We need a CO2 incubator for cell culture labs: a bench cabinet that keeps flasks, dishes and standard well plates (127.76 × 85.48 mm) at 37 °C, 5 % CO2 and 90 % humidity or more. I want at least 150 litres inside, with three movable shelves that each carry 10 kg and hold at least 16 plates in one layer. People must be able to look at their cultures without letting the gas out. After a 30-second opening, CO2 should be back at 5 % within ten minutes. Between runs the labs want dry heat at 180 °C, with the sensors left in place. They wipe the inside with 70 % ethanol, so no corners that trap dirt.

It has to fit a space 760 mm wide, 1,000 mm high and 900 mm deep, handle and key included, and weigh no more than 120 kg. It runs from one 230 V, 10 A socket through a normal IEC C14 inlet. Gas comes at 2 bar through hose of 6 mm bore. Labs also want a network socket and an alarm contact. No single control fault may cook the cultures, and the gas must shut off when the power fails or the outer door opens.

The door should lock with a key and open with a gloved hand, at most 50 N. Somebody will force the handle against its stop, so it must take 150 N at the tip. Plan for 1,500 a year. I'd like to build it for about €2,500, bought parts included. How it's made and who makes it is up to you.

## Design

## What the brief turns into

- **Shelf:** 10 kg is about 100 N, spread over the width of the chamber.
- **Heat:** the 180 °C cycle sets the insulation, the heater and every material inside. At 37 °C the problem is dew.
- **Door:** an insulated steel door of this size comes to about 20 kg. With its centre 342 mm from the pins and hinges 770 mm apart, each hinge sees 200 × 342 / 770 = 89 N sideways.
- **Handle:** 150 N at the tip of a 141 mm lever is 21 N·m.

## Heating without hot spots or dew

| Question | Option | Verdict |
|---|---|---|
| Heating | Water jacket | Boils in the 180 °C cycle unless drained or pressurised |
| | Foil on the chamber | The pressed ledges leave hollows behind the side walls; foil bridging them would overheat |
| | **Heated air jacket** | Chosen: foil lies on flat sheet, and air spreads the heat |
| Chamber | Folded and welded box | Cheap tools, but seams in every corner |
| | **Drawn shell** | Chosen: round corners, and the tool is shared by 1,500 a year |
| Doors | One glazed door | Cool glass fogs, and it gives a poor 180 °C barrier |
| | **Glass door behind a heated door** | Chosen: a look costs no gas |
| Outer latch | One central catch | Leaves the door's corners 400 mm from any hold |
| | **Two rods** | Chosen: they hold near top and bottom |

The air gap is 10 mm at the sides, top and bottom, and 20 mm behind. There is no fan: that saves cost, and no bearing has to live at 180 °C.

The insulation round the jacket is 40 mm thick and conducts about 0.06 W/m·K. With the jacket at 200 °C, the loss is about 0.06 / 0.04 × 1.57 m² × 178 K = 420 W. Half the thickness would lose 840 W and leave little of the 1,100 W jacket heater for warming up. The door heater adds 270 W, so the heaters draw 1,370 / 230 = 6.0 A.

The chamber hangs on twelve studs in the front frame, with 8 mm ceramic spacers as a thermal break; six more studs hold it to the bulkhead behind. Radial slots let its flange grow about 1 mm when hot and still keep it centred.

## A chamber that wipes clean

The inside is 560 × 600 mm and 505 mm deep to the glass. Less the R70 corners, that is about 167 L. Rear edges are R15.

The shelf ledges point sideways to the draw, so the drawing stroke cannot form them. Side-acting tools would cost too much here. Two wall panels are embossed flat, laser-welded into the shell and polished flush.

Each shelf is 557 × 468 mm, in 1.5 mm sheet, and takes 4 × 5 plates. Half the load on the 11.5 mm rear flange alone gives 3,480 N·mm / 33 mm³ = 105 MPa, well below the yield of 304, about 210 MPa.

## Water and gas

An open pan holds 1.5 L, about 21 mm deep round a dry bowl. Below the bowl, a 60 mm hole through jacket and insulation leaves the chamber's floor unheated and bare, so surplus vapour should condense there and not on the cultures. The bowl is welded in, because the water would float it.

CO2 leaves a 0.8 mm jet that draws chamber air through cross holes and mixes it without a fan. At 2 bar the jet passes roughly 0.2 L/s; a full 5 % charge is 8.4 L, or under a minute of valve time. A vent with a breather levels the pressure.

## Two doors, two latches

The glass is 5 mm thick and laps the mouth by 20 mm all round. A quarter-turn knob presses it onto a silicone lip. Left open, the knob's magnet clings to the outer door's magnetic steel liner, so both doors swing together.

The outer handle turns 60°. Cam pins at 16 mm radius move each rod 2 × 16 × sin 30° = 16 mm. Ramps on the rods pass behind rollers and draw the door in by 3.5 mm, which squeezes the 30.5 mm gasket into a 27 mm gap. A sprung pawl holds both end positions.

The 8 mm square spindle sees 21,000 / (0.208 × 8³) = 197 MPa in torsion, and slightly more at its bored end. That is about all that normalised C45 bears in shear, so the spindle must be quenched and tempered before the handle is moulded on, which allows about 0.58 × 490 = 284 MPa; the parts list says only C45 so far. The 4 mm cross hole that anchors the handle isn't in this sum and has to be worked out; the spindle still needs a test. The cam's lug stops in a slot at 35 mm radius with 600 N.

## Materials and processes at 1,500 a year

A die set for each housing panel would not pay at this volume, so cost keeps the housing on laser and press brake. Press tools go only where shape needs them.

| Pieces | Material | Process | What it asks |
|---|---|---|---|
| Housing, door shell, latch rail | Steel DC01, 1 to 2 mm | Laser, bend, powder coat | One bend radius per gauge, open corners |
| Chamber, ledge walls, pan, bowl | Stainless 304 | Draw or emboss | Generous radii |
| Door liner | Stainless 430 | Press | Shallow form |
| Shelves | Stainless 304 | Turret punch, bend | Wide webs between holes |
| Outer hinge leaves, cam, rods | Steel S355 | Laser; bend or mill where needed | Holes clear of bends |
| Jacket | Aluminium 5052, black | Laser, bend | Flat faces for the foil |
| Insulation | Ceramic fibre board | Saw or cut | Plain outlines |
| Glass door | Soda-lime glass | Cut, drill, then toughen | No work after toughening |
| Glass hinges, knob, latch plate, bracket | PPS-GF40 | Injection mould | Draft, even walls |
| Handle, cable guide and horn; control pod | PA6-GF30; ABS | Injection mould | Draft, cored bosses |
| Strikers; hinge eyes | Zinc; aluminium A380 | Die cast, drill | Draft |
| Chamber gasket; door gasket | Silicone | Mould; extrude and mitre | One section each |
| Nozzle, vent and pipes | Stainless 316 | Turn | Stock drills and bar |

## What is bought

The foil heaters, relays, valve, display, lock, feet and fasteners are standard or made to order by their makers. The infrared CO2 sensor is a 180 °C type and stays in. The limiter on the control board drops a separate safety relay, so a failed heater relay cannot keep the heat on.

## Building from the front frame backwards

1. Fit strikers and hinge leaves to the frame; screw it to the base.
2. Fit the chamber with its gas fittings, then front mat and gasket.
3. Add jacket, bearers, rear mat, bulkhead, electrics and connector strip.
4. Put in pan and shelves; hang the glass door.
5. Build the outer door complete and hang it; clip its cables.
6. Add side and top mats, hood and rear panel.

With the outer door half open and the other 76 kg centred in the cabinet's depth, about (760 N × 274 mm − 200 N × 397 mm) / 710 mm = 180 N pressed down at the handle would tip a loose cabinet over its front feet. So two slotted steel angles and two clips, all 2 mm thick, come in the box. Before first use the angles go under the rear panel's two lower corner screws, with M4 × 8 screws in place of the M4 × 6, and the clips are screwed to the bench. The angles' feet slide under the clips as the cabinet is pushed back, so nobody has to reach behind it; both stay within the 30 mm that the rear cover stands out. At 300 N on the handle they hold (300 × 710 + 200 × 397 − 760 × 274) / 590 = 143 N between them.

## Check against the brief

| Target | Verdict |
|---|---|
| 150 L | Met: about 167 L |
| Three shelves, 10 kg, 16 plates | Met with the shelf pushed in: 105 MPa in the shelf, 17 N on each of its six ledges, 20 plates; drawn out under load, to be tested |
| 37 °C, 5 % CO2, 90 % humidity | To be tested |
| View without losing gas | Met for the gas: glass stays shut; how long it stays clear once the heated door is open, to be tested |
| CO2 back in ten minutes | To be tested; the jet has ample flow |
| 180 °C, sensors in place | To be tested; materials and sensors are chosen for it |
| Ethanol, no dirt traps | Met in the shell: R15 or more, R3 round the ledges, welds polished flush; round gasket and fittings, in the shelves' R1.5 bends and at the bowl's seam to be tested |
| 760 × 1,000 × 900 mm | Met with the doors shut: 688 × 874 × 823 mm, hinges and key included |
| 120 kg | To be tested: 96 kg specified; dense insulation board could add to it, so the first one must be weighed |
| 230 V, 10 A, C14 | Met: 1.4 kW rated, 6.1 A |
| Gas at 2 bar, 6 mm hose; network, alarm | Met: barb and both sockets at the rear |
| No single control fault overheats | Not met: the limiter has its own relay, but shares the control board, where one fault can disable control and limiter together; it must become a separate unit with its own sensor, one more part to buy, and its limit for cultures must be lifted for the 180 °C cycle by hand, never by the board |
| Gas shuts off | To be tested: valve is normally shut, with a door switch |
| Key lock | Met: a bolt blocks the handle |
| Handle at most 50 N | To be tested: 40 N per rod gives about 12 N at the grip; gloved fingers have 33 mm behind the lever |
| 150 N at the handle's tip | To be tested: about 200 MPa in the spindle, which allows 284 MPa once it is tempered; when locked, the lock's bolt takes 21 / 0.0135 = 1,560 N |
| €2,500 | Not costed: parts, tools and labour must be priced before release; served by the fanless layout, bent housing and flat-embossed ledges |

Weak spots that stay open:

- At 90 % humidity in a cool room, dew can form on the glass near the gasket's lip, behind the knob, on the gasket and just inside the mouth; if the humidity test shows it, the door heater's rim band needs more power.
- The door may sag about 1 mm, hinge play included. That takes half the 2 mm between the drawn-back lower rod and its roller, so the sag must be measured on the first door.
- The ledge walls rely on good welding and polishing; sample seams must be inspected for gaps and pits.
- Without a fan, temperature evens out more slowly after an opening; how long it takes with full shelves has to be measured.
- The lock is worked only by key, so the outer door can be opened onto hot glass in the 180 °C cycle; it needs an interlock or at least a hot-surface warning.

## Door and limiter are not ready

The outer door has no stay: fully open, it rests on two buffers only 60 mm from the hinge line, so a push at the handle reaches them elevenfold. Users must not lean on it, but somebody will. A push of 150 N puts 150 × 11 / 2 = 825 N on each hinge. That gives 825 N × 17 mm / 40 mm³ = 350 MPa in the frame's leaf, about the yield of S355. The door's leaf is worse off: its two knuckles are only 18 mm wide together, and 825 N × 17.5 mm / 18.75 mm³ = 770 MPa is over twice the yield. Both leaves must be strengthened, the 1 mm side panel backed behind the buffers, and the whole tested under such a lean.

For the limiter, the place of its sensor, wiring that bypasses the control board and a hand switch within reach have to be worked out.

The model that follows still lacks the stronger door mounting and the separate limiter. Both hold up its release. It also leaves out what comes in the box to hold the cabinet down: the angles, the clips and their screws.

design.py (build123d, millimetres) builds the pieces and their assembly, and ends with product, the parts list, where each made piece names the folder of its shop programs. Its other words: bodies: what moves as one, the first standing still; joins: how the copies of a body hold; joints: a tree, each at 0 in the pose drawn; stops: copies that meet at the end of a range; loops: pins that close a linkage; followers: pushed along until they touch; springs: their two ends; order: each copy with the way it comes from, and how far; show: about six seconds of the product at work; along: threaded on before the wire is fixed; carries: the load of its use; yearly: how many are made in a year; spec: the ratings, loads, sizes and flows of such a product; harnesses: wires and cables with their ends, holds and runs, cut to length; fills: oil, gas, sand, potting or vacuum in a vessel, not drawn. Part 1 of 3:

FILE: design.py
from math import atan2, degrees, hypot, radians, sin, sqrt, tan

from build123d import *


# Housing; its front face is y = 0
WIDTH, HEIGHT, BACK, FOOT_H = 680, 850, 628, 24
THIN, THICK = 1, 1.5  # sheet gauges
MID, TOP = FOOT_H + HEIGHT / 2, FOOT_H + HEIGHT
FLOOR = FOOT_H + THIN + THICK
FLANGE = 20
FOOT_D, FOOT_X, FOOT_YS = 55, 296, (40, 590)
DOME_X, DOME_ZS = 160, (35, 864)
CORNER_X, CORNER_HEAD = 312, 5.5  # flush screws in the frame's corners
CLEAR = 4.8  # for M4
CLINCH = {3: (4.2, 6.3, 1.5), 4: (5.4, 7.9, 2), 5: (6.4, 8.7, 2)}  # self-clinching nuts by thread: shank, body, height
STRIP_W, STRIP_H, PORT_Z = 634, 100, 80  # connector strip
INLET_X, NETWORK_X, ALARM_X, GAS_X = 250, -90, -170, -270
COVER_W, COVER_H, COVER_D, COVER_Z = 240, 200, 30, 715  # raised rear cover

# Chamber, shelves and pans
ROOM_W, ROOM_H, ROOM_R, ROOM_Z, ROOM_BACK = 560, 600, 70, 499, 499
BREAK, RIM, STUD_OUT, INSULATOR_T = 8, 27, 20, 3  # thermal break, flange, its studs and the washers under their nuts
MOUTH_R, FLANGE_SLOT = 7, 6.2  # radial slots centre the chamber, which grows 1 mm at its outermost studs when hot
SEAL_W, SEAL_WEB, SEAL_H = 24, 8, 3.4
SEAL_LIP = [(0, 5), (10.5, 7.5), (10.8, 6.3), (3.2, SEAL_H)]  # drawn free; the glass bends it by 1.5
SEAL_FOOT = [(14, -THICK), (14, -3.3), (3, -3.3), (3, -11.9), (1.7, -13.5), (0, -13.5)]  # it clips over the frame's edge; its skirt presses on the chamber's mouth
LEVELS = [301 + 75 * i for i in range(6)]
LEDGE_YS, LEDGE_OUT, LEDGE_FALL, TILT_STOP_Y = (82, 245, 408), 10, 6, 135
LEDGE_WALL = (450, 468, 10)  # the flat of a side wall: length, height, corner radius
SHELF_W, SHELF_D, SHELF_Y, SHELF_RIM, SHELF_LIP = 557, 468, 250, 11.5, 17
PERF_D, PERF_PITCH, PERF_COUNT, PERF_BLANK = 10, 28, (19, 16), (40, 170)
SHELF_DROP = 2 * THICK + (LEDGE_FALL * ((ROOM_W - SHELF_W) / 2 + 2 * THICK) - 2 * THICK * hypot(LEDGE_OUT, LEDGE_FALL)) / LEDGE_OUT
PAN_W, PAN_L, PAN_H, PAN_RIM, PAN_Y, PAN_T = 285, 430, 41, 13, 235, 0.8
BOWL_D, BOWL_H = 230, 31
SENSOR, NOZZLE, PROBE = (40, 756), (3, 760), (0, 634)  # x, z on the rear wall
VENT = (-220, 608)
WALL_HOLES = ((SENSOR, 38), (NOZZLE, 8.4), (VENT, 8.4), (PROBE, 12.4))
NOZZLE_L, STUB_L, PIPE_FLATS, PIPE_BORE, WASHER_T = 36, 10, 12, 6.8, 1
JET_Z, SUCTION_Z = -1.3, 3.5  # the jet's mouth and the cross holes beside it
PIPE_Y, FITTING_L = ROOM_BACK + THIN + WASHER_T, 18
PIPE_L, VENT_L, BREATHER_THREAD = 74, BACK + 4 - PIPE_Y, (9.73, 0.907)  # the vent ends outside the rear panel, in G1/8
SQUEEZED = 0.85  # a rubber washer of 1, done up

# Air jacket, insulation and electrics
JACKET_W, JACKET_H, AIR_GAP = 584, 624, 20
MAT, THIN_MAT, COLLAR_T, FOIL = 40, 10, 12, 1
COLLAR_Y, JACKET_Y = THICK + BREAK + THIN, ROOM_BACK + AIR_GAP + 2 * THIN
JACKET_D = JACKET_Y - COLLAR_Y - COLLAR_T
COLD_SPOT = 60  # under the bowl the floor is unheated and bare, about 1 K cooler, so that surplus vapour condenses there
BULKHEAD_Y = JACKET_Y + MAT
GEAR_Y = BULKHEAD_Y + THIN
BULKHEAD_W, BULKHEAD_H = 664, 824
MATS = {"side": (MAT, JACKET_H + 2 * FOIL, JACKET_D), "flat": (JACKET_W + 2 * (FOIL + MAT), MAT, JACKET_D), "rear": (660, 700, MAT), "door": (537, 680, MAT),
        "bearer": (MAT, 300, ROOM_Z - JACKET_H / 2 - FOIL - MAT - FLOOR)}
BEARER_X, BEARER_Y = 220, 320
UNITS = {"Terminal block": (230, 215, 24, 60, 20, (0, 37)), "Power supply": (45, 290, 84, 57, 29.5, (49.3, 22.8)), "Safety relay": (55, 600, 50, 34, 47, (31, 0)),
         "Jacket relay": (55, 400, 58, 45, 23, (23.8, 0)), "Door relay": (55, 500, 58, 45, 23, (23.8, 0)),
         "Gas filter": (GAS_X, 230, 26, 50, 28, (0, 32)), "Gas valve": (GAS_X, 640, 26, 36, 45, (0, 25))}
BOARD_W, BOARD_H, BOARD_T, BOARD_LIFT = 110, 130, 1.6, 10
BOARD_HOLES = [(x, y) for x in (-49, 49) for y in (-59, 0, 59)]

# Glass door
GLASS_Y, GLASS_T, GLASS_LAP = -11, 5, 20
PIVOT_X, PIVOT_Y, PIVOT_PITCH = 310, -16, 290
LEAF_L, LEAF_H, LEAF_T, LEAF_SCREW_X, LEAF_SCREW_PITCH = 48.5, 55, 10, -38, 30
EYE_H, EYE_T, EYE_SCREW_X, EYE_SCREW_PITCH = 18, 3, 10.5, 40
KNOB_X, KNOB_D, KNOB_TURN, BOLT_L, BOLT_W, BOLT_T = -262, 46, 90, 57, 16, 3.7
PLATE_T, SPIGOT_L, STEM_D, PEG_R, PLAY = 2, 11, 8, 20, 0.3
GRIP_H, MAGNET_D, MAGNET_T, MAGNET_OUT = 17.7, 13, 4, 1
BRACKET_X, BRACKET_W, BRACKET_SCREW, BRACKET_HOOK = -314, 13, -30, 70
GLASS_SWING = 92.7
SPIGOT_HOLE, RING_SEAT_D, RING_SEAT_L = 18.5, 10.5, 2.3  # the bores round the two O-rings
LEAD_SLOPE, GLASS_LEAD, STEM_LEAD = tan(radians(20)), 1.2, 0.9  # their lead-ins to ISO 3601-2: slope and lengths
KNOB_WALL, BLEND = 2.2, 1  # inside corners of knob, cable guide and horn are rounded by about half a wall

# Outer door, given as it lies when shut
DOOR_IN, DOOR_OUT, DOOR_OPEN, DOOR_MORE = -27, -86, 90, 90
RETURN, SILL, CURL = 12, 30, 290
HINGE_X, HINGE_Y, HINGE_PITCH, HINGE_H, KNUCKLE_H, HINGE_T, HINGE_BORE = 342, -14.5, 770, 38, 19, 2.5, 6
LEAF_FOOT, BUFFER_Y, BUFFER_H = 120, 45, 2 * HINGE_X - WIDTH  # the leaf's length behind the frame; the door's buffers on the side
BRACE_H, BRACE_W, BRACE_TAIL = HEIGHT - HINGE_PITCH - 2 * THIN, 50, 17.5  # the door leaf's channel inside the shell, and its distance from the pin
GASKET_W, GASKET_H, GASKET_CORNER = 676, 718, 58
GASKET_FOOT = [(24.5, 0), (24.5, 2), (23.5, 3.8), (22, 3.8), (19.5, 2.2), (16.5, 1.7)]  # a bead, caught and squeezed behind the liner's rim
GASKET_SECTION = [(0, 0), *GASKET_FOOT, (16.5, 5), (12, 23), (8, 30.5), (3, 30.5), (0, 23)]
GASKET_HOLLOW = [(1.6, 1.6), (14.9, 1.6), (14.9, 4.8), (10.5, 22.4), (7.1, 28.9), (4.1, 28.9), (1.6, 22.7)]
GASKET_LENGTHS = {"side": GASKET_H - 2 * GASKET_CORNER, "rail": GASKET_W - 2 * GASKET_CORNER, "corner": GASKET_CORNER * sqrt(2)}
MITRE, LINER_INSET, RECESS_R, RECESS_L, RECESS_DEPTH, RECESS_SLOPE = 22.5, 17, 41, 30, 9.5, 27
LINER_GAP, LINER_RIM, RIM_SLOPE = 3, 3, 25  # thermal break to the door panel; the turned rim
WINDOW, LEADS_Y = (600, 642, 60), -303  # in the door panel, behind the liner; where the heater's leads leave
GUIDE_X, GUIDE_Z, GUIDE_L, GUIDE_H, GUIDE_D, GUIDE_WALL = 257, 119.5, 82, 34, 16, 2
GUIDE_BOSSES, WELL, WELL_LIP = [(9.5, 9), (29, -9)], (40, 71), 1.5  # the well takes the door's horn; its lip lines the frame's edge
HORN_R, HORN_W, HORN_H, HORN_BEND, HORN_FLANGE = 33, 20, 27, 45, (46, 3)  # curved about the door's axis
CABLE_D, CABLE_PITCH = 5.7, 11.6  # the mains cable lies under the signal cable
POD_H, POD_WALL, POD_BASE, POD_FACE = 35, 2.5, 332, 302  # the last two: where the slanted side cuts the door's edges
SCREEN, SCREEN_W, SCREEN_H, SCREEN_EARS, LAMP = (91.5, -83.5), 115, 86, (140, 60), (33, -149)
POD_BOSSES = [(22, -20), (255, -20), (22, -255)]
POD_GATE = (170, -2)  # a land for the mould's gate, at the foot of the top wall

# Outer latch
HANDLE_X, HANDLE_TURN, HANDLE_L, HANDLE_H, HUB_R, HUB_H, LOCK_DROP = -313, 60, 141, 52, 16, 33, 13.5
STRIKER_X, ROLLER_Y, ROLLER_D, ROLLER_L, ROLLER_OUT, ROLLER_DROP = -318, -44, 6, 15, 396, 6
RAIL_Y, RAIL_T, ROD_T, ROD_W, RAMP_LAND, RAMP_ANGLE = ROLLER_Y + ROLLER_D / 2, 2, 4, 12, 0.5, 20
CRANK, SQUARE, SPINDLE_L, PIN, LOCK_THROW = 16, 8, 100, 4, 5
CAM_T, CAM_W, CAM_GAP, LUG_R, LUG_H = 4, 12, 0.8, 35, 20
THROW = CRANK * sin(radians(HANDLE_TURN / 2))
ROD_X, ROD_GUIDES, ROD_TIP = STRIKER_X - HANDLE_X, (60, 365), ROLLER_OUT - 5 + THROW
PAWL, NOSE, PAWL_ARM, SPRING_SPAN, SPRING_Z = (12, 185), (-6.3, -35), 20, 56, -8.8
SPRING_D, SPRING_WIRE, PIN_NECK = 9, 1.4, 2.8
HOOK = (PIN_NECK + SPRING_WIRE) / 2  # the spring's eyes reach round the necks of their pins
SPRING_L = SPRING_SPAN + 2 * HOOK
PLUNGER_OUT, PLUNGER_PRESSED = 12, 4  # the lower striker works the door switch
SKIN = RAIL_Y - DOOR_OUT - THIN  # from the rail's face to the inside of the door skin
SLEEVE_L = SKIN - RAIL_T - PLAY + ROD_T + CAM_GAP

# The way that a piece's z axis points
DOWN, FRONT = Rot(180, 0, 0), Rot(90, 0, 0)
RIGHT, REAR, LEFT = (Rot(0, 0, angle) * FRONT for angle in (90, 180, 270))

# Places of the pieces
FRAME_AT = Pos(0, 0, MID) * REAR
BASE_AT = Pos(0, BACK / 2, FLOOR - THICK)
TOP_AT = Pos(0, (BACK + THICK) / 2, TOP - THIN) * DOWN
SIDE_AT = {-1: Pos(-WIDTH / 2, BACK / 2, MID) * RIGHT, 1: Pos(WIDTH / 2, BACK / 2, MID) * LEFT}
REAR_AT = Pos(0, BACK, MID) * REAR
COVER_AT = Pos(0, BACK + THIN + COVER_D, COVER_Z) * FRONT
STRIP_AT = Pos(0, BACK, FLOOR + STRIP_H / 2) * FRONT
BULKHEAD_AT = Pos(0, BULKHEAD_Y, FLOOR + BULKHEAD_H / 2) * REAR
CHAMBER_AT = Pos(0, THICK + BREAK, ROOM_Z) * REAR
JACKET_AT = Pos(0, JACKET_Y, ROOM_Z) * FRONT
COLLAR_AT = Pos(0, COLLAR_Y, ROOM_Z) * REAR
LID_AT = [JACKET_AT * Rot(0, 0, a) * Pos(0, JACKET_H / 2, (JACKET_D + THIN) / 2) * FRONT * Rot(0, 0, 180) for a in (0, 180)]
FLAT_MAT_AT = [JACKET_AT * Pos(0, s * (JACKET_H + 2 * FOIL + MAT) / 2) for s in (1, -1)]
COLD_AT = Pos(0, PAN_Y, ROOM_Z - JACKET_H / 2 + THIN)
REAR_MAT_AT = Pos(0, JACKET_Y, ROOM_Z) * REAR
BOARD_AT = Pos(-170, BULKHEAD_Y + BOARD_LIFT, 420) * REAR
UNIT_AT = {name: Pos(x, GEAR_Y, z) * REAR for name, (x, z, *_) in UNITS.items()}
SENSOR_AT = Pos(SENSOR[0], GEAR_Y, SENSOR[1]) * REAR
GLASS_AT = Pos(0, GLASS_Y + GLASS_T, ROOM_Z) * FRONT
PLATE_AT = Pos(KNOB_X, GLASS_Y, ROOM_Z) * FRONT
KNOB_AT = PLATE_AT * Pos(0, 0, PLATE_T + PLAY)
BRACKET_AT = Pos(BRACKET_X, 0, ROOM_Z) * FRONT
EYES = [Pos(PIVOT_X, 0, ROOM_Z + s * PIVOT_PITCH / 2) * FRONT for s in (-1, 1)]
HINGES = [Pos(HINGE_X, HINGE_Y, MID + s * HINGE_PITCH / 2) for s in (-1, 1)]
STRIKERS = [Pos(STRIKER_X, 0, MID + s * ROLLER_OUT + ROLLER_DROP) * FRONT for s in (-1, 1)]
ROLLER_AT = Pos(0, -ROLLER_DROP, -ROLLER_Y) * Rot(0, 90, 0)  # on a striker
DOOR = Pos(HINGE_X, HINGE_Y) * Rot(0, 0, DOOR_OPEN) * Pos(-HINGE_X, -HINGE_Y)
SHELL_AT = DOOR * Pos(0, DOOR_OUT, MID) * REAR
PANEL_AT = DOOR * Pos(0, DOOR_IN, ROOM_Z) * FRONT
LINER_AT = PANEL_AT * Pos(0, 0, -LINER_GAP - THIN)
GASKET_AT = DOOR * Pos(0, DOOR_IN, ROOM_Z) * REAR
POD_AT = DOOR * Pos(-WIDTH / 2, DOOR_OUT, TOP) * FRONT
USB_AT = Pos(199, 199 - (POD_BASE + POD_FACE) / 2, POD_H / 2) * Rot(0, 0, 45) * Rot(degrees(atan2(POD_H * sqrt(2), POD_BASE - POD_FACE)), 0, 0)  # on the pod
LATCH_AT = DOOR * Pos(HANDLE_X, RAIL_Y, MID) * FRONT
HANDLE_AT = DOOR * Pos(HANDLE_X, DOOR_OUT - PLAY, MID) * FRONT * Rot(0, 0, HANDLE_TURN)
LOCK_AT = HANDLE_AT * Pos(0, -LOCK_DROP, HANDLE_H)
CAM_AT = LATCH_AT * Pos(0, 0, -ROD_T - CAM_GAP - CAM_T) * Rot(0, 0, HANDLE_TURN / 2)
CAM_PINS = [Pos(s * CRANK, 0) for s in (-1, 1)]  # on the cam
ANCHOR_AT = Pos(0, 0, SPINDLE_L - SQUARE) * Rot(0, 90, 0)  # on the spindle: a cross hole that the handle's plastic fills
SWITCH_AT = DOOR * Pos(STRIKER_X, ROLLER_Y - ROLLER_D / 2 + PLUNGER_PRESSED - PLUNGER_OUT, MID - ROLLER_OUT) * REAR
GUIDE_AT = Pos(GUIDE_X, 0, GUIDE_Z) * FRONT
HORN_AT = DOOR * Pos(HINGE_X - HORN_R, DOOR_IN, GUIDE_Z)
HORN_AXIS = Pos(HORN_R, HINGE_Y - DOOR_IN)  # on the horn

# Places of the fasteners: a screw's head bears there, a stud starts there
FEET = [Pos(x, y, FLOOR) for x in (-FOOT_X, FOOT_X) for y in FOOT_YS]
DOME_SCREWS = [Pos(x, 0, z) * FRONT for z in DOME_ZS for x in (-DOME_X, DOME_X)]
STRIKER_HOLES = [Pos(x, 3, 4) for x in (-8.5, 8.5)]
STRIKER_SCREWS = [s * h for s in STRIKERS for h in STRIKER_HOLES]
EYE_SCREWS = [e * Pos(EYE_SCREW_X, s * EYE_SCREW_PITCH / 2, EYE_T) for e in EYES for s in (-1, 1)]
BRACKET_SCREW_AT = BRACKET_AT * Pos(0, BRACKET_SCREW, 4)
PANEL_SCREWS = [DOOR * Pos(x, DOOR_IN, z) * REAR for x, z in [(x, z) for x in (-270, 0, 270) for z in (49, 867)] + [(-333, 70), (-333, 828), (333, 95)]]
LEAF_SCREWS = [e * Pos(LEAF_SCREW_X, s * LEAF_SCREW_PITCH / 2, -GLASS_Y - GLASS_T - SQUEEZED - WASHER_T) * DOWN for e in EYES for s in (-1, 1)]
HOOD_SCREWS = [Pos(x, y, FOOT_H) * DOWN for x in (-327, 327) for y in (110, 320, 530)]
BULKHEAD_SCREWS = [Pos(x, BULKHEAD_Y + 12, FLOOR - THICK) * DOWN for x in (-230, 0, 230)]
STRIP_SCREWS = [Pos(x, BACK - 12, FLOOR - THICK) * DOWN for x in (-210, 0, 210)]
REAR_SCREWS = [Pos(x, BACK + THIN, z) * REAR for x, z in [(x, MID + z) for x in (-329, 329) for z in (-390, -130, 130, 390)] + [(0, 40), (0, 865)]]
COVER_SCREWS = [Pos(s * (COVER_W / 2 + 9), BACK + 2 * THIN, COVER_Z + z) * REAR for s in (-1, 1) for z in (-70, 70)]
GUIDE_SCREWS = [GUIDE_AT * Pos(x, y, -THICK) * DOWN for x, y in GUIDE_BOSSES]
SENSOR_STUDS = [SENSOR_AT * Pos(0, y, -THIN) for y in (-32, 32)]
UNIT_STUDS = [UNIT_AT[name] * Pos(s * x, s * y, -THIN) for name, (*_, (x, y)) in UNITS.items() for s in (-1, 1)] + SENSOR_STUDS
CORNER_SCREWS = [Pos(x, 0, z) * FRONT for z in DOME_ZS for x in (-CORNER_X, CORNER_X)]
HORN_SCREWS = [HORN_AT * REAR * Pos(0, s * 18.5, HORN_FLANGE[1]) for s in (-1, 1)]
CORD_GRIPS = [HORN_AT * FRONT * Pos(0, s * CABLE_PITCH / 2) for s in (-1, 1)]
CLIP_STUDS = [Pos(170, y, FLOOR - THICK) for y in (40, 80)]
CLIP_EYE = Pos(0, 11, CABLE_D / 2 + 1) * RIGHT  # on a cable clip
FLANGE_STUDS = [Pos(s * x, 0, ROOM_Z + s * z) * REAR for along in (-190, 0, 190) for s in (-1, 1)
                for x, z in ((ROOM_W / 2 + STUD_OUT, along), (along, ROOM_H / 2 + STUD_OUT))]
FLANGE_SLOTS = [Pos(p.X, p.Y) * Rot(0, 0, degrees(atan2(p.Y, p.X))) for p in ((CHAMBER_AT.inverse() * stud).position for stud in FLANGE_STUDS)]  # on the chamber
REAR_STUDS = [Pos(x, ROOM_BACK + THIN, ROOM_Z + z) * REAR for x in (-200, 200) for z in (-200, 0, 200)]
LINER_STUDS = [LINER_AT * Pos(sx * x, sz * z) for x, z in ((308.5, 90), (308.5, 270), (85, 329.5), (255, 329.5)) for sx in (-1, 1) for sz in (-1, 1)]
POD_SCREWS = [POD_AT * Pos(x, y, -THIN) * DOWN for x, y in POD_BOSSES]
SCREEN_SCREWS = [POD_AT * Pos(*SCREEN, POD_H - POD_WALL - 10) * p * DOWN for p in GridLocations(*SCREEN_EARS, 2, 2)]
SHOULDER_HOLES = [(ROD_X, s * y) for s in (-1, 1) for y in ROD_GUIDES] + [PAWL]
SPRING_PINS = [(PAWL[0] + PAWL_ARM, PAWL[1] - drop) for drop in (0, SPRING_SPAN)]
STANDOFFS = [BOARD_AT * Pos(x, y, -BOARD_LIFT) for x, y in BOARD_HOLES]
EARTH_STUDS = [Pos(x, BULKHEAD_Y, z) * REAR for x, z in ((250, 145), (310, 215), (200, 145), (280, 450), (250, 390))] + [DOOR * Pos(-100, DOOR_IN, 90) * FRONT]
BOND_AT = REAR_STUDS[4] * Pos(0, 0, AIR_GAP + MAT + 2 * THIN + 5.7)  # the chamber's earth ring lies between two nuts
EARTH_TABS = {"Base": Pos(60, 150, FLOOR), "Connector strip": Pos(190, BACK - THIN, 60) * FRONT, "Right panel": Pos(WIDTH / 2 - THIN, BACK - 28, 550) * LEFT,
              "Rear panel": Pos(240, BACK, 560) * FRONT, "Front frame": Pos(60, THICK, 90) * REAR,
              "Door shell": DOOR * Pos(0, DOOR_OUT + 25, FOOT_H + THIN), "Door liner": LINER_AT * Pos(-228, -295, THIN)}
JACKET_TAB_AT = Pos(282, JACKET_Y, 320) * REAR
GROMMETS = [Pos(x, BULKHEAD_Y, z) * REAR for x, z in ((300, 85), (60, 85), (JACKET_W / 2, 320), (-JACKET_W / 2, 380))]
GROMMETS += [POD_AT * Pos(102, -190) * DOWN]
TIES = {"m1": (150, 150), "m2": (150, 250), "m3": (150, 330), "m4": (150, 450), "m5": (295, 150), "m6": (150, 545), "s1": (10, 160), "s2": (-145, 280), "s3": (-180, 230),
        "s4": (-215, 230), "s5": (-50, 450), "s6": (-110, 570), "s7": (-170, 570), "s8": (-70, 690), "g1": (GAS_X, 440), "g2": (-140, 760)}  # x, z on the bulkhead
TIE_AT = {name: Pos(x, GEAR_Y, z) * REAR for name, (x, z) in TIES.items()}
TIE_AT |= {name: Pos(x, y, FLOOR) for name, x, y in (("b1", -20, 200), ("b2", 130, 440), ("b3", -90, 200), ("b4", 0, 440))}
TIE_AT |= {name: DOOR * Pos(x, DOOR_OUT + THIN, z) * REAR for name, x, z in (("d1", 150, GUIDE_Z), ("d2", -150, GUIDE_Z), ("d3", -238, 250), ("d4", -238, 590))}
TIE_AT["p1"] = DOOR * Pos(190, DOOR_IN - THIN, 90) * FRONT


def wall(spot, y=ROOM_BACK):
    """A place on the line through a fitting of the chamber's rear wall."""
    return Pos(spot[0], y, spot[1]) * FRONT


def port(x):
    """A place on the outside of the connector strip."""
    return Pos(x, BACK, PORT_Z) * REAR


def behind(host, screws, grip):
    """Places of nuts behind the sheet that these screws go into."""
    return [(host, p * Pos(0, 0, -grip) * DOWN) for p in screws]


CLINCHED = {
    3: behind("Door shell", PANEL_SCREWS, 2 * THIN) + behind("Door panel", HORN_SCREWS, HORN_FLANGE[1] + THIN)
    + behind("Base", CORNER_SCREWS[:2], 2 * THICK) + behind("Top panel", CORNER_SCREWS[2:], THICK + THIN),
    4: behind("Base", HOOD_SCREWS, THIN + THICK) + behind("Bulkhead", BULKHEAD_SCREWS, THICK + THIN) + behind("Connector strip", STRIP_SCREWS, THICK + THIN)
    + behind("Left panel", REAR_SCREWS[:4], 2 * THIN) + behind("Right panel", REAR_SCREWS[4:8], 2 * THIN) + behind("Connector strip", REAR_SCREWS[8:9], 2 * THIN)
    + behind("Top panel", REAR_SCREWS[9:], 2 * THIN) + behind("Rear panel", COVER_SCREWS, 2 * THIN)
    + behind("Front frame", EYE_SCREWS, EYE_T + THICK) + behind("Front frame", [BRACKET_SCREW_AT], 4 + THICK),
    5: behind("Front frame", STRIKER_SCREWS, 4 + THICK) + behind("Base", DOME_SCREWS[:2], 2 * THICK) + behind("Top panel", DOME_SCREWS[2:], THICK + THIN)}


# ---- Features that many pieces share

ON = (Align.CENTER, Align.CENTER, Align.MIN)
CUT = Mode.SUBTRACT


def disc(d, z0, z1, mode=Mode.ADD):
    with Locations((0, 0, z0)):
        Cylinder(d / 2, z1 - z0, align=ON, mode=mode)


def cone(d0, d1, z0, z1, mode=Mode.ADD):
    with Locations((0, 0, z0)):
        Cone(d0 / 2, d1 / 2, z1 - z0, align=ON, mode=mode)


def lead_in(bore, mouth, length):
    """Widens the lower mouth of a bore that an O-ring is pushed into."""
    cone(bore + 2 * length * LEAD_SLOPE, bore, mouth, mouth + length, CUT)


def block(w, h, z0, z1, mode=Mode.ADD):
    with Locations((0, 0, z0)):
        Box(w, h, z1 - z0, align=ON, mode=mode)


def roots(part, z):
    """The edges where bosses and steps stand on the flat faces at this height."""
    return [edge for face in part.faces().filter_by(Plane.XY).filter_by_position(Axis.Z, z - 0.01, z + 0.01) for edge in face.inner_wires().edges()]


def seen_from(origin, places):
    return Locations([origin.inverse() * p for p in places])


def pierce(origin, places, d, reach=5):
    """Holes in the piece that stands at origin."""
    with seen_from(origin, places):
        disc(d, -reach, reach, CUT)


def nut_seats(origin, name):
    for d, nuts in CLINCHED.items():
        if places := [p for host, p in nuts if host == name]:
            pierce(origin, places, CLINCH[d][0])


def turned(profile):
    with BuildPart() as part:
        with BuildSketch(Plane.XZ):
            Polygon(*profile, align=None)
        revolve(axis=Axis.Z)
    return part.part


def ring(bore, outside, length):
    with BuildPart() as part:
        disc(outside, 0, length)
        disc(bore, 0, length, CUT)
    return part.part


def folded(middle, t, width, plane=Plane.XZ, inside=1):
    """Sheet bent along a middle line, with an inside radius of so many thicknesses."""
    with BuildPart() as part:
        with BuildSketch(plane):
            with BuildLine():
                FilletPolyline(*middle, radius=(inside + 0.5) * t) if len(middle) > 2 else Line(*middle)
            trace(line_width=t)
        extrude(amount=width / 2, both=True)
    return part.part


def tray(w, h, t, x=(0, 0), y=(0, 0), x_lips=(0, 0), y_lips=(0, 0)):
    """A sheet on z = 0 with flanges of these heights at its low and high x and y edges; a lip turns inward, or outward if negative."""
    with BuildPart() as part:
        for span, across, heights, lips, others, turn in ((w, h, x, x_lips, y, 0), (h, w, y, y_lips, x[::-1], 90)):
            ends = []
            for side, height, lip in zip((-1, 1), heights, lips):
                edge = side * (span - t) / 2
                rim = [(edge, height - t / 2), (side * (span / 2 - lip), height - t / 2)] if lip else [(edge, height)]
                ends.append([(edge, t / 2), *rim] if height else [(side * span / 2, t / 2)])
            low, high = (3 * t * bool(other) for other in others)  # corner reliefs
            add(Rot(0, 0, turn) * Pos(0, (low - high) / 2) * folded(ends[0][::-1] + ends[1], t, across - low - high))
    return part.part


def tub(w, h, r, depth, t, floor_r, rim_r, rim, corner):
    """A drawn box of these inside sizes, with its flange on z = 0 and its floor at z = depth."""
    with BuildPart() as part:
        for skin, mode in ((t, Mode.ADD), (0, CUT)):
            with BuildPart(mode=mode) as form:
                block(2 * w, 2 * h, skin - 10, skin)
                with BuildSketch():
                    RectangleRounded(w + 2 * skin, h + 2 * skin, r + skin)
                extrude(amount=depth + skin)
                fillet(form.edges().group_by(Axis.Z)[-1], floor_r + skin)
                fillet(form.faces().filter_by(Plane.XY).sort_by(Axis.Z)[1].inner_wires()[0].edges(), rim_r + t - skin)
        with BuildSketch():
            RectangleRounded(w + 2 * rim, h + 2 * rim, corner)
        extrude(amount=depth + t, mode=Mode.INTERSECT)
    return part.part


def curl(bore, t, tail, width):
    """A hinge's knuckle about z, whose tail leaves on the -x side toward +y."""
    with BuildPart() as part:
        with BuildSketch(Plane.XZ):
            with Locations((-(bore + t) / 2, 0)):
                Rectangle(t, width)
        revolve(axis=Axis.Z, revolution_arc=CURL)
        with Locations((-(bore + t) / 2, tail / 2)):
            Box(t, tail, width)
    return part.part


# ---- Housing

def make_front_frame():
    with BuildPart() as part:
        add(tray(WIDTH - 2 * THIN, HEIGHT - 4 * THIN, THICK, x=(FLANGE, FLANGE)))
        with BuildSketch():
            with Locations((0, ROOM_Z - MID)):
                RectangleRounded(ROOM_W + 2 * SEAL_WEB, ROOM_H + 2 * SEAL_WEB, ROOM_R + SEAL_WEB)
        extrude(amount=THICK, mode=CUT)
        nut_seats(FRAME_AT, "Front frame")
        for places, d in ((DOME_SCREWS, 6), (FLANGE_STUDS + GUIDE_SCREWS, 4)):
            pierce(FRAME_AT, places, d)
        with seen_from(FRAME_AT, CORNER_SCREWS):
            CounterSinkHole(1.7, CORNER_HEAD / 2, THICK, 90)
        for place, w, h in ((GUIDE_AT * Pos(sum(WELL) / 2, 0), WELL[1] - WELL[0] + 2 * WELL_LIP + 0.5, GUIDE_H - 0.5),
                            (BRACKET_AT * Pos(0, BRACKET_HOOK - 1.5), BRACKET_W + 0.4, 7.4)):
            with seen_from(FRAME_AT, [place]):
                Box(w, h, 6, mode=CUT)
        with seen_from(FRAME_AT, HINGES):
            Box(17, 80, HINGE_H + 1, mode=CUT)
    return part.part


def make_base():
    with BuildPart() as part:
        add(tray(WIDTH - 8, BACK - 2 * THICK, THICK, x=(18, 18), y=(18, 0)))
        nut_seats(BASE_AT, "Base")
        pierce(BASE_AT, BULKHEAD_SCREWS + STRIP_SCREWS, CLEAR)
        pierce(BASE_AT, CLIP_STUDS, 4)
        pierce(BASE_AT, FEET, 12.5)  # for the collar of a DIN 929 M10 nut
    return part.part


def make_top_panel():
    depth = BACK - THICK
    with BuildPart() as part:
        add(tray(WIDTH - 10, depth, THIN, y=(16, 16)))
        with Locations([(s * WIDTH / 2, -depth / 2) for s in (-1, 1)]):  # room for the sides' rear flanges
            Box(4 * FLANGE, 8, 40, mode=CUT)
        nut_seats(TOP_AT, "Top panel")
        with seen_from(TOP_AT, STRIKERS[1:]):  # room for the striker's nuts
            Box(40, 16, 10, mode=CUT)
    return part.part


def make_side_panel(side):
    with BuildPart() as part:
        add(tray(BACK, HEIGHT, THIN, x=(FLANGE, 0)[::side], y=(FLANGE, FLANGE)))
        pierce(SIDE_AT[side], HOOD_SCREWS, CLEAR)
        nut_seats(SIDE_AT[side], "Left panel" if side < 0 else "Right panel")
    return part.part


def make_rear_panel():
    with BuildPart() as part:
        with BuildSketch():
            Rectangle(WIDTH - 4, HEIGHT - 4)
            with Locations((0, COVER_Z - MID)):
                RectangleRounded(COVER_W - 40, COVER_H - 30, 5, mode=CUT)
            with Locations((0, PORT_Z - MID)):
                RectangleRounded(STRIP_W - 34, 56, 5, mode=CUT)
            with Locations((0, 392)), GridLocations(104, 0, 6, 1), GridLocations(10, 0, 8, 1):
                SlotOverall(22, 4, rotation=90, mode=CUT)
        extrude(amount=THIN)
        pierce(REAR_AT, REAR_SCREWS, 5.5)
        pierce(REAR_AT, [wall(VENT, BACK)], 16)
        nut_seats(REAR_AT, "Rear panel")
    return part.part


def make_rear_cover():  # over the 12 V sensor only, so it has no earth wire
    with BuildPart() as part:
        add(tray(COVER_W, COVER_H, THIN, x=(COVER_D, COVER_D), y=(COVER_D - 0.5, COVER_D - 0.5), x_lips=(-16, -16)))
        pierce(COVER_AT, COVER_SCREWS, 5.5)
    return part.part


def make_connector_strip():
    with BuildPart() as part:
        add(tray(STRIP_W, STRIP_H, THIN, y=(FLANGE, 0)))
        nut_seats(STRIP_AT, "Connector strip")
        pierce(STRIP_AT, [port(GAS_X)], 12.4)
        for x, w, h in ((INLET_X, 48, 28), (NETWORK_X, 24, 20), (ALARM_X, 20, 12)):
            with seen_from(STRIP_AT, [port(x)]):
                Box(w, h, 6, mode=CUT)
        with BuildSketch():
            with Locations((70, PORT_Z - FLOOR - STRIP_H / 2)), GridLocations(70, 0, 3, 1), GridLocations(10, 0, 6, 1):
                SlotOverall(44, 4, rotation=90)
        extrude(amount=THIN, mode=CUT)
    return part.part


def rear_passages(origin, y, reach=5):
    """Holes for all that runs from the chamber to the bulkhead."""
    pierce(origin, [wall(SENSOR, y)], 36, reach)
    pierce(origin, [wall(spot, y) for spot in (NOZZLE, VENT, PROBE)], 16, reach)


def make_bulkhead():
    with BuildPart() as part:
        add(tray(BULKHEAD_W, BULKHEAD_H, THIN, x=(FLANGE, FLANGE), y=(FLANGE, FLANGE)))
        with Locations([(s * BULKHEAD_W / 2, -BULKHEAD_H / 2) for s in (-1, 1)]):  # it passes over the rear feet
            Box(110, 44, 2 * FLANGE, mode=CUT)
        rear_passages(BULKHEAD_AT, BULKHEAD_Y)
        pierce(BULKHEAD_AT, REAR_STUDS, 7, 70)
        nut_seats(BULKHEAD_AT, "Bulkhead")
        for places, d in ((STANDOFFS, 4.2), (UNIT_STUDS + EARTH_STUDS[:-1], 4), (GROMMETS[:-1], 16)):
            pierce(BULKHEAD_AT, places, d)
    return part.part


def make_jacket_saddle():
    with BuildPart() as part:
        add(tray(JACKET_W, JACKET_H - 4 * THIN, THIN, x=(JACKET_D, JACKET_D)))
        rear_passages(JACKET_AT, JACKET_Y)
        pierce(JACKET_AT, REAR_STUDS, 7, 30)
    return part.part


def make_jacket_lid(floor=False):
    with BuildPart() as part:
        add(tray(JACKET_W - 2 * THIN, JACKET_D - THIN, THIN, x=(16, 16), y=(0, 16)))
        if floor:
            pierce(LID_AT[1], [COLD_AT], COLD_SPOT)
    return part.part


def make_mat(kind, floor=False):
    with BuildPart() as part:
        Box(*MATS[kind], align=ON)
        if kind == "rear":
            rear_passages(REAR_MAT_AT, JACKET_Y, 50)
            pierce(REAR_MAT_AT, REAR_STUDS, 14, 70)
            pierce(REAR_MAT_AT, GROMMETS[2:4], 36, 70)
        if floor:
            pierce(FLAT_MAT_AT[1], [COLD_AT], COLD_SPOT, 50)
    return part.part


def make_collar():  # it closes the air jacket behind the chamber's flange
    with BuildPart() as part:
        with BuildSketch():
            RectangleRounded(WIDTH - 6, JACKET_H + 2 * (FOIL + MAT), 2)
            RectangleRounded(ROOM_W + 2 * MOUTH_R, ROOM_H + 2 * MOUTH_R, ROOM_R + MOUTH_R, mode=CUT)
        extrude(amount=COLLAR_T)
        pierce(COLLAR_AT, FLANGE_STUDS, 11, 30)
    return part.part


def make_cold_ring():  # it closes the air jacket round the cold spot
    return ring(COLD_SPOT, COLD_SPOT + 30, THIN_MAT)


def make_striker(drilled=True):
    with BuildPart() as part:
        with BuildSketch():
            RectangleRounded(34, 20, 1)
        extrude(amount=4, taper=2)
        with BuildSketch(Plane.XY.offset(4)):
            with Locations((0, -ROLLER_DROP)):
                RectangleRounded(25, 6.4, 1)
        extrude(amount=-ROLLER_Y - 1, taper=0.6)
        chamfer(part.edges().group_by(Axis.Z)[-1], 0.5)
        with BuildSketch(Plane.XZ):  # the fork
            with Locations((0, -ROLLER_Y)):
                Trapezoid(ROLLER_L + 1, 20, 89, rotation=180)
        extrude(amount=12, mode=CUT)
        with BuildSketch(Plane.XY.offset(4)):  # the gusset
            with Locations((0, 2.5)):
                Rectangle(2.2, 14)
        with BuildSketch(Plane.XY.offset(20)):
            with Locations((0, -4)):
                Rectangle(1.4, 1)
        loft()
        with Locations(STRIKER_HOLES):
            CounterSinkHole(2.75, 5.6, 4, 90)
        if drilled:
            with Locations(ROLLER_AT):
                disc(2.5, -15, 15, CUT)
    return part.part


def make_roller():
    return ring(2.6, ROLLER_D, ROLLER_L)


def make_frame_leaf():
    x, y = -(HINGE_BORE + HINGE_T) / 2, THICK - HINGE_Y + HINGE_T / 2
    with BuildPart() as part:
        add(curl(HINGE_BORE, HINGE_T, 7, KNUCKLE_H))
        add(folded([(x, 4.8), (x, y), (-LEAF_FOOT, y)], HINGE_T, HINGE_H, Plane.XY))
    return part.part


def make_door_leaf():
    """A channel that ties the shell's side wall to its top or bottom wall."""
    arm, x, z = (HINGE_H - KNUCKLE_H) / 2, -(HINGE_BORE + HINGE_T) / 2, (BRACE_H - HINGE_T) / 2
    tip = -HINGE_BORE / 2 - FLANGE
    with BuildPart() as part:
        add(Pos(0, 0, (HINGE_H - arm) / 2) * DOWN * curl(HINGE_BORE, HINGE_T, BRACE_TAIL, arm))
        add(Pos(0, 0, (arm - 1 - HINGE_H) / 2) * DOWN * curl(HINGE_BORE, HINGE_T, BRACE_TAIL, arm - 1))
        add(Pos(0, -BRACE_TAIL - BRACE_W / 2) * folded([(tip, -z), (x, -z), (x, z), (tip, z)], HINGE_T, BRACE_W, inside=1.5))
    return part.part


def make_hinge_pin():
    with BuildPart() as part:
        disc(10, 0, 5)
        fillet(part.edges().sort_by(Axis.Z)[-1], 3)
        disc(HINGE_BORE - 0.2, -HINGE_H - 4, 0)
        chamfer(part.edges().sort_by(Axis.Z)[0], 0.5)
    return part.part


# ---- Chamber and what stands in it

def boss(root, crest, shift, height):
    """An embossment in its patch of sheet: length and height at the wall and at the crest, which lies higher by shift."""
    (w, h), (top_w, top_h) = (2 * a - b for a, b in zip(root, crest)), crest
    with BuildPart() as part:
        for skin, mode in ((0, Mode.ADD), (THIN, CUT)):
            with BuildPart(mode=mode) as form:
                Wedge(w, 2 * height, h, (w - top_w) / 2, (h - top_h) / 2 - 2 * shift, (w + top_w) / 2, (h + top_h) / 2 - 2 * shift, rotation=FRONT)
                if skin:
                    offset(amount=-skin, kind=Kind.INTERSECTION)
                fillet(form.edges() - form.edges().group_by(Axis.Z)[0], 3 - skin)
                block(2 * w, 2 * h, -2 * height, -skin)
                fillet(form.faces().filter_by(Plane.XY).sort_by(Axis.Z)[1].inner_wires()[0].edges(), 3 + skin)
        with Locations((0, shift)):
            block(root[0] + 5, root[1] + 5, -height, 2 * height, Mode.INTERSECT)
    return Pos(0, -shift) * part.part


def make_chamber(rim=RIM):
    with BuildPart() as part:
        add(tub(ROOM_W, ROOM_H, ROOM_R, ROOM_BACK - THICK - BREAK, THIN, 15, MOUTH_R - THIN, rim, ROOM_R + rim))
        if rim == RIM:
            for spot, d in WALL_HOLES:
                pierce(CHAMBER_AT, [wall(spot)], d)
            with BuildSketch(), Locations(FLANGE_SLOTS):
                SlotOverall(FLANGE_SLOT, CLEAR)
            extrude(amount=THIN, mode=CUT)
            with BuildSketch(CHAMBER_AT.inverse() * Pos(0, LEDGE_YS[1], ROOM_Z) * RIGHT):
                RectangleRounded(*LEDGE_WALL)
            extrude(amount=ROOM_W, both=True, mode=CUT)
    return part.part


def make_ledge_wall(side, trim=0):  # embossed flat and welded flush into the drawn shell, as the press has no side tools
    ledge, tilt_stop = boss((100, 32), (80, 3), 14.5 - LEDGE_FALL, LEDGE_OUT), boss((16, 29), (3.5, 3), -8.5, 6)
    with BuildPart() as part:
        with BuildSketch():
            RectangleRounded(*LEDGE_WALL)
            offset(amount=trim - 0.1)
        extrude(amount=-THIN)
        for form, ys, rise in ((ledge, LEDGE_YS, -16), (tilt_stop, [TILT_STOP_Y], 24.5)):
            with Locations([(side * (LEDGE_YS[1] - y), z + rise - ROOM_Z) for y in ys for z in LEVELS]):
                Box(*form.bounding_box().size, mode=CUT)
                add(form)
    return part.part


def make_chamber_gasket():
    with BuildPart() as part:
        with BuildSketch(mode=Mode.PRIVATE) as mouth:
            RectangleRounded(ROOM_W, ROOM_H, ROOM_R)
        with BuildSketch(Pos(ROOM_W / 2, 0) * FRONT) as section:
            Polygon(*SEAL_LIP, (SEAL_W, SEAL_H), (SEAL_W, 0), (SEAL_WEB, 0), (SEAL_WEB, -THICK), *SEAL_FOOT, align=None)
            fillet(section.vertices().sort_by_distance((SEAL_W, SEAL_H))[0], 3)
        sweep(path=mouth.wire())
    return part.part


def perforations():
    nx, ny = PERF_COUNT
    spots = [((i - (nx - k - 1) / 2) * PERF_PITCH, (j - (ny - k - 1) / 2) * PERF_PITCH) for k in (0, 1) for j in range(ny - k) for i in range(nx - k)]
    return [(x, y) for x, y in spots if abs(x) > PERF_BLANK[0] / 2 or abs(y) > PERF_BLANK[1] / 2]


def make_shelf():
    relief, front = 3 * THICK, (THICK - SHELF_D) / 2
    field = Wire.make_rect(SHELF_W - 20, SHELF_D - 20)
    holes = [Pos(spot) * Wire.make_circle(PERF_D / 2) for spot in perforations()]
    with BuildPart() as part:
        add(Pos(0, relief / 2) * tray(SHELF_W, SHELF_D - relief, THICK, x=(SHELF_RIM, SHELF_RIM), y=(0, SHELF_RIM)))
        add(folded([(front, THICK - SHELF_LIP), (front, THICK / 2), (front + 10, THICK / 2)], THICK, SHELF_W - 2 * relief, Plane.YZ))
        extrude(Face(field), THICK, dir=(0, 0, 1), mode=CUT)
        extrude(Face(field, holes), THICK, dir=(0, 0, 1))
    return part.part


def make_outer_pan(trim=0):
    return tub(PAN_W - 2 * PAN_RIM, PAN_L - 2 * PAN_RIM, 20, PAN_H - PAN_T, PAN_T, 8, 3.2, PAN_RIM + trim, 4)


def make_water_bowl(trim=0):
    r = BOWL_D / 2
    with BuildPart() as part:
        with BuildSketch(Plane.XZ):
            with BuildLine():
                FilletPolyline((0, PAN_T / 2), (r - 16, PAN_T / 2), (r - 10, BOWL_H - PAN_T / 2), (r + trim, BOWL_H - PAN_T / 2), radius=5)
            trace(line_width=PAN_T)
        revolve(axis=Axis.Z)
    return part.part


STUB = [(3.2, -STUB_L), (4, 0.8 - STUB_L), (4, -2.5), (3.1, -2.5), (3.1, 0)]  # M8 with its relief
NOZZLE_SKIN = [(8, 0), (8, 1.5), (5, 1.5), (5, 14), (3.5, 18), (3.5, NOZZLE_L)]
VENT_SKIN = [(8, 0), (8, 4)]


def make_nozzle():
    """A Venturi: the jet draws chamber air in through the cross holes."""
    with BuildPart() as part:
        add(turned([(0.4, -STUB_L), *STUB, *NOZZLE_SKIN, (2, NOZZLE_L), (2, JET_Z), (0.4, JET_Z - 1)]))
        with Locations(Pos(0, 0, SUCTION_Z) * Rot(0, 90, 0)):
            disc(3, -6, 6, CUT)
    return part.part


def make_vent():
    return turned([(2, -STUB_L), *STUB, *VENT_SKIN, (2, VENT_SKIN[-1][1])])


def make_feed_pipe():  # M8 at the wall, M5 for a standard fitting behind
    with BuildPart() as part:
        add(make_nut(4.2, PIPE_FLATS, PIPE_L))
        disc(PIPE_BORE, 0, PIPE_L / 2, CUT)
        cone(PIPE_BORE, 4.2, PIPE_L / 2, PIPE_L / 2 + 0.8, CUT)
        disc(8, 0, STUB_L, CUT)
        disc(5, PIPE_L - 7, PIPE_L, CUT)
    return part.part


def make_vent_pipe():  # one bore out to the breather, so that condensate runs off
    with BuildPart() as part:
        add(make_nut(PIPE_BORE, PIPE_FLATS, VENT_L))
        disc(8, 0, STUB_L, CUT)
        cone(PIPE_BORE, 8.8, VENT_L - 9.45, VENT_L - 8.85, CUT)
        disc(8.8, VENT_L - 8.85, VENT_L, CUT)
        disc(BREATHER_THREAD[0], VENT_L - 7, VENT_L, CUT)
    return part.part


# ---- Glass door

GLASS_HOLES = [(KNOB_X, 0, SPIGOT_HOLE), (0, 0, 10)] + [(s.position.X, s.position.Z - ROOM_Z, 9) for s in LEAF_SCREWS]


def make_glass():
    with BuildPart() as part:
        with BuildSketch():
            RectangleRounded(ROOM_W + 2 * GLASS_LAP, ROOM_H + 2 * GLASS_LAP, ROOM_R + GLASS_LAP)
            for x, y, d in GLASS_HOLES:
                with Locations((x, y)):
                    Circle(d / 2, mode=CUT)
        extrude(amount=GLASS_T)
        with Locations((KNOB_X, 0)):
            lead_in(SPIGOT_HOLE, 0, GLASS_LEAD)
    return part.part


def make_port_plug():
    return turned([(0, GLASS_T + 2), (6.5, GLASS_T + 2), (7.5, GLASS_T + 1), (7.5, GLASS_T), (5.3, GLASS_T), (5.3, 0),
                   (5.7, -0.4), (4.5, -2.5), (3, -2.5), (2.8, GLASS_T), (0, GLASS_T)])


def make_glass_leaf(drilled=True):
    middle, skin = 4.5 - LEAF_L / 2, 3
    with BuildPart() as part:
        for inset, mode in ((0, Mode.ADD), (skin, CUT)):
            with BuildSketch() as plan:
                with Locations((middle, 0)):
                    Rectangle(LEAF_L - 2 * inset, LEAF_H - 2 * inset)
                Rectangle(10 + 2 * inset, EYE_H + 0.4 + 2 * inset, mode=CUT)
                fillet(plan.vertices(), 0.8 if inset else 1)
            extrude(amount=LEAF_T - inset, taper=1, mode=mode)
        with Locations((LEAF_SCREW_X, 0)), GridLocations(0, LEAF_SCREW_PITCH, 1, 2):  # screw bosses pass through the glass
            cone(6.85, 7, -GLASS_T - SQUEEZED, 0)
            cone(7, 7.4, 0, LEAF_T - skin)
            cone(3, 2.8, -GLASS_T - SQUEEZED, LEAF_T - skin, CUT)
        if drilled:
            with Locations(Pos(0, 0, GLASS_Y - PIVOT_Y) * FRONT):
                disc(PIN + 0.1, -LEAF_H, LEAF_H, CUT)
    return part.part

def make_hinge_eye(drilled=True):
    with BuildPart() as part:
        with BuildSketch():
            with Locations((5.5, 0)):
                RectangleRounded(21, LEAF_H - 1, 2)
        extrude(amount=EYE_T, taper=2)
        with BuildSketch():
            Rectangle(8.2, EYE_H)
        extrude(amount=4 - PIVOT_Y, taper=1)
        fillet(part.edges().group_by(Axis.Z)[-1].filter_by(Axis.Y), 3.5)
        with Locations((EYE_SCREW_X, 0)), GridLocations(0, EYE_SCREW_PITCH, 1, 2):
            cone(CLEAR, CLEAR + 0.2, 0, EYE_T, CUT)
        if drilled:
            with Locations(Pos(0, 0, -PIVOT_Y) * FRONT):
                disc(PIN, -EYE_H, EYE_H, CUT)
    return part.part


def make_latch_plate():
    left = -ROOM_W / 2 - GLASS_LAP - KNOB_X - PLAY - PLATE_T
    with BuildPart() as part:
        with BuildSketch() as plan:
            corners = {(left, -28.5): 4, (28.5, -28.5): 27, (28.5, 38.5): 2, (left, 38.5): 32}
            Polygon(*corners, align=None)
            for corner, radius in corners.items():
                fillet(plan.vertices().sort_by_distance(corner)[0], radius)
            SlotArc(Edge.make_circle(PEG_R, start_angle=-KNOB_TURN, end_angle=0), 3.4, mode=CUT)
        extrude(amount=PLATE_T)
        with Locations((left + PLATE_T / 2, -9)):  # a lip over the glass's edge keeps it from turning
            block(PLATE_T, 28, -3, 0)
        disc(16, -SPIGOT_L, 0)  # M16 x 1.5
        cone(STEM_D + 0.2, STEM_D + 0.45, -SPIGOT_L, PLATE_T, CUT)
        disc(RING_SEAT_D, -SPIGOT_L, RING_SEAT_L - SPIGOT_L, CUT)  # seat of the O-ring
        lead_in(RING_SEAT_D, -SPIGOT_L, STEM_LEAD)
    return part.part


def knob_body(inset):
    with BuildPart() as part:
        with BuildSketch():
            Circle(19.4 - inset)
        extrude(amount=GRIP_H - 2 * inset, taper=1.5)
        with BuildSketch(Plane.XZ) as flanks:  # they leave the bar grip
            Polygon((8.4 - inset, 6 - inset), (KNOB_D, 6 - inset), (KNOB_D, GRIP_H), (8.2 - inset, GRIP_H), align=None)
            fillet(flanks.vertices().sort_by_distance((0, 0))[0], BLEND + inset)
            mirror(about=Plane.YZ)
        extrude(amount=KNOB_D, both=True, mode=CUT)
        if inset:
            fillet(part.faces().filter_by(GeomType.CONE).edges().filter_by(lambda e: e.bounding_box().min.Z > 1)
                   + part.edges().group_by(Axis.Z)[-1].filter_by(Axis.Y), BLEND)
    return part.part


def make_knob():
    stem, ceiling = PLATE_T + SPIGOT_L + 2 * PLAY, GRIP_H - 2 * KNOB_WALL
    with BuildPart() as part:
        with BuildSketch() as plan:
            Circle(KNOB_D / 2)
            with Locations((-BOLT_L / 2, 0)):
                RectangleRounded(BOLT_L, BOLT_W, 3)
            fillet(plan.vertices().sort_by_distance((-KNOB_D / 2, 0))[:2], BLEND)
        extrude(amount=BOLT_T, taper=1)
        chamfer(part.edges().group_by(Axis.Z)[-1], 1)
        add(knob_body(0))
        fillet(roots(part, BOLT_T), BLEND)
        add(knob_body(KNOB_WALL), mode=CUT)
        cone(STEM_D, STEM_D + 0.55, STEM_LEAD - stem, ceiling)  # stem, its lead-in and the stop peg
        chamfer(roots(part, ceiling), BLEND / 2)
        cone(STEM_D - 2 * STEM_LEAD * LEAD_SLOPE, STEM_D, -stem, STEM_LEAD - stem)
        cone(2.9, 2.4, -stem, GRIP_H - 4, CUT)
        with Locations((PEG_R, 0)):
            disc(3, -PLATE_T, 0)
        disc(MAGNET_D + 0.1, GRIP_H + MAGNET_OUT - MAGNET_T, GRIP_H, CUT)
    return part.part


def make_bolt_bracket(drilled=True):
    seat, hook = PLATE_T + PLAY + BOLT_T - GLASS_Y, BRACKET_HOOK
    with BuildPart() as part:
        with BuildSketch(Plane.YZ.offset(-BRACKET_W / 2)):
            with BuildLine():
                Polyline((-20, 6), (-20, 0), (-35, 0), (-35, 4), (-24, 4), (-24, 6))
                ThreePointArc((-24, 6), (-19.6, seat - 0.4), (-9, seat + 4))
                Line((-9, seat + 4), (36, seat + 5))
                ThreePointArc((36, seat + 5), (58, seat), (hook + 6, 2))
                Polyline((hook + 6, 2), (hook + 6, 0), (hook + 2, 0), (hook + 2, -2), (hook + 5, -2), (hook + 5, -4.5), (hook - 2, -4.5), (hook - 2, 3))  # the hook
                ThreePointArc((hook - 2, 3), (56, seat - 3.5), (36, seat + 1.5))
                Polyline((36, seat + 1.5), (8, seat), (-9, seat))  # the ramp
                ThreePointArc((-9, seat), (-16.8, seat - 3.2), (-20, 6))
            make_face()
        extrude(amount=BRACKET_W, dir=(1, 0, 0))
        draft([f for f in part.faces() if abs(f.normal_at().X) < 0.5], Plane.YZ, 0.6)
        if drilled:
            with Locations((0, BRACKET_SCREW)):
                disc(4.5, -1, 5, CUT)
    return part.part


# ---- Outer door

def door_openings(origin):
    """Ways through the door's inner side for the strikers and the hinge leaves."""
    with seen_from(origin, [DOOR * Pos(STRIKER_X, DOOR_IN, MID + s * ROLLER_OUT) for s in (-1, 1)]):
        Box(30, 8, 12, mode=CUT)
    with seen_from(origin, [DOOR * h * Pos(0, DOOR_IN - HINGE_Y) for h in HINGES]):
        Box(30, 8, HINGE_H + 1, mode=CUT)


def handle_holes():  # for the journal and the lock's bolt
    disc(14.4, 0, RAIL_T, CUT)
    with Locations((0, -LOCK_DROP)):
        disc(7, 0, RAIL_T, CUT)


def make_lock_plate():
    with BuildPart() as part:
        block(44, 60, 0, RAIL_T)
        handle_holes()
    return part.part


def make_door_shell():
    depth = DOOR_IN - DOOR_OUT - THIN
    with BuildPart() as part:
        add(tray(WIDTH, HEIGHT, THIN, (depth, depth), (depth, depth), (RETURN, RETURN), (SILL, RETURN)))
        with GridLocations(WIDTH - THIN, 0, 2, 1):  # the walls close the corners
            block(THIN, HEIGHT, 3 * THIN, depth - 3 * THIN)
        with GridLocations(0, HEIGHT - THIN, 1, 2):
            block(WIDTH - 3 * THIN, THIN, 3 * THIN, depth - 3 * THIN)
        with GridLocations(WIDTH - RETURN - 3 * THIN, HEIGHT, 2, 2):  # reliefs, so that the punch passes the returns
            block(RETURN - THIN, 4 * THIN, 0, 2 * THIN, CUT)
        for sx in (-1, 1):
            for sy in (-1, 1):  # mitres between the returns
                with Locations(Pos(sx * (WIDTH / 2 - 8), sy * (HEIGHT / 2 - 8)) * Rot(0, 0, 45 * sx * sy)):
                    block(15, 1, depth - THIN, depth, CUT)
            with Locations((sx * (WIDTH / 2 - RETURN - 2), RETURN + SILL / 2 - HEIGHT / 2)):  # the lower hinge leaf goes in through this gap
                block(4, SILL, depth - THIN, depth, CUT)
        door_openings(SHELL_AT)
        with Locations((-HANDLE_X, 6)):  # way in for cam and rod
            block(47, 52, depth - THIN, depth, CUT)
        nut_seats(SHELL_AT, "Door shell")
        pierce(SHELL_AT, POD_SCREWS, CLEAR)
        pierce(SHELL_AT, GROMMETS[-1:], 16)
        with Locations((-HANDLE_X, 0)):
            handle_holes()
    return part.part
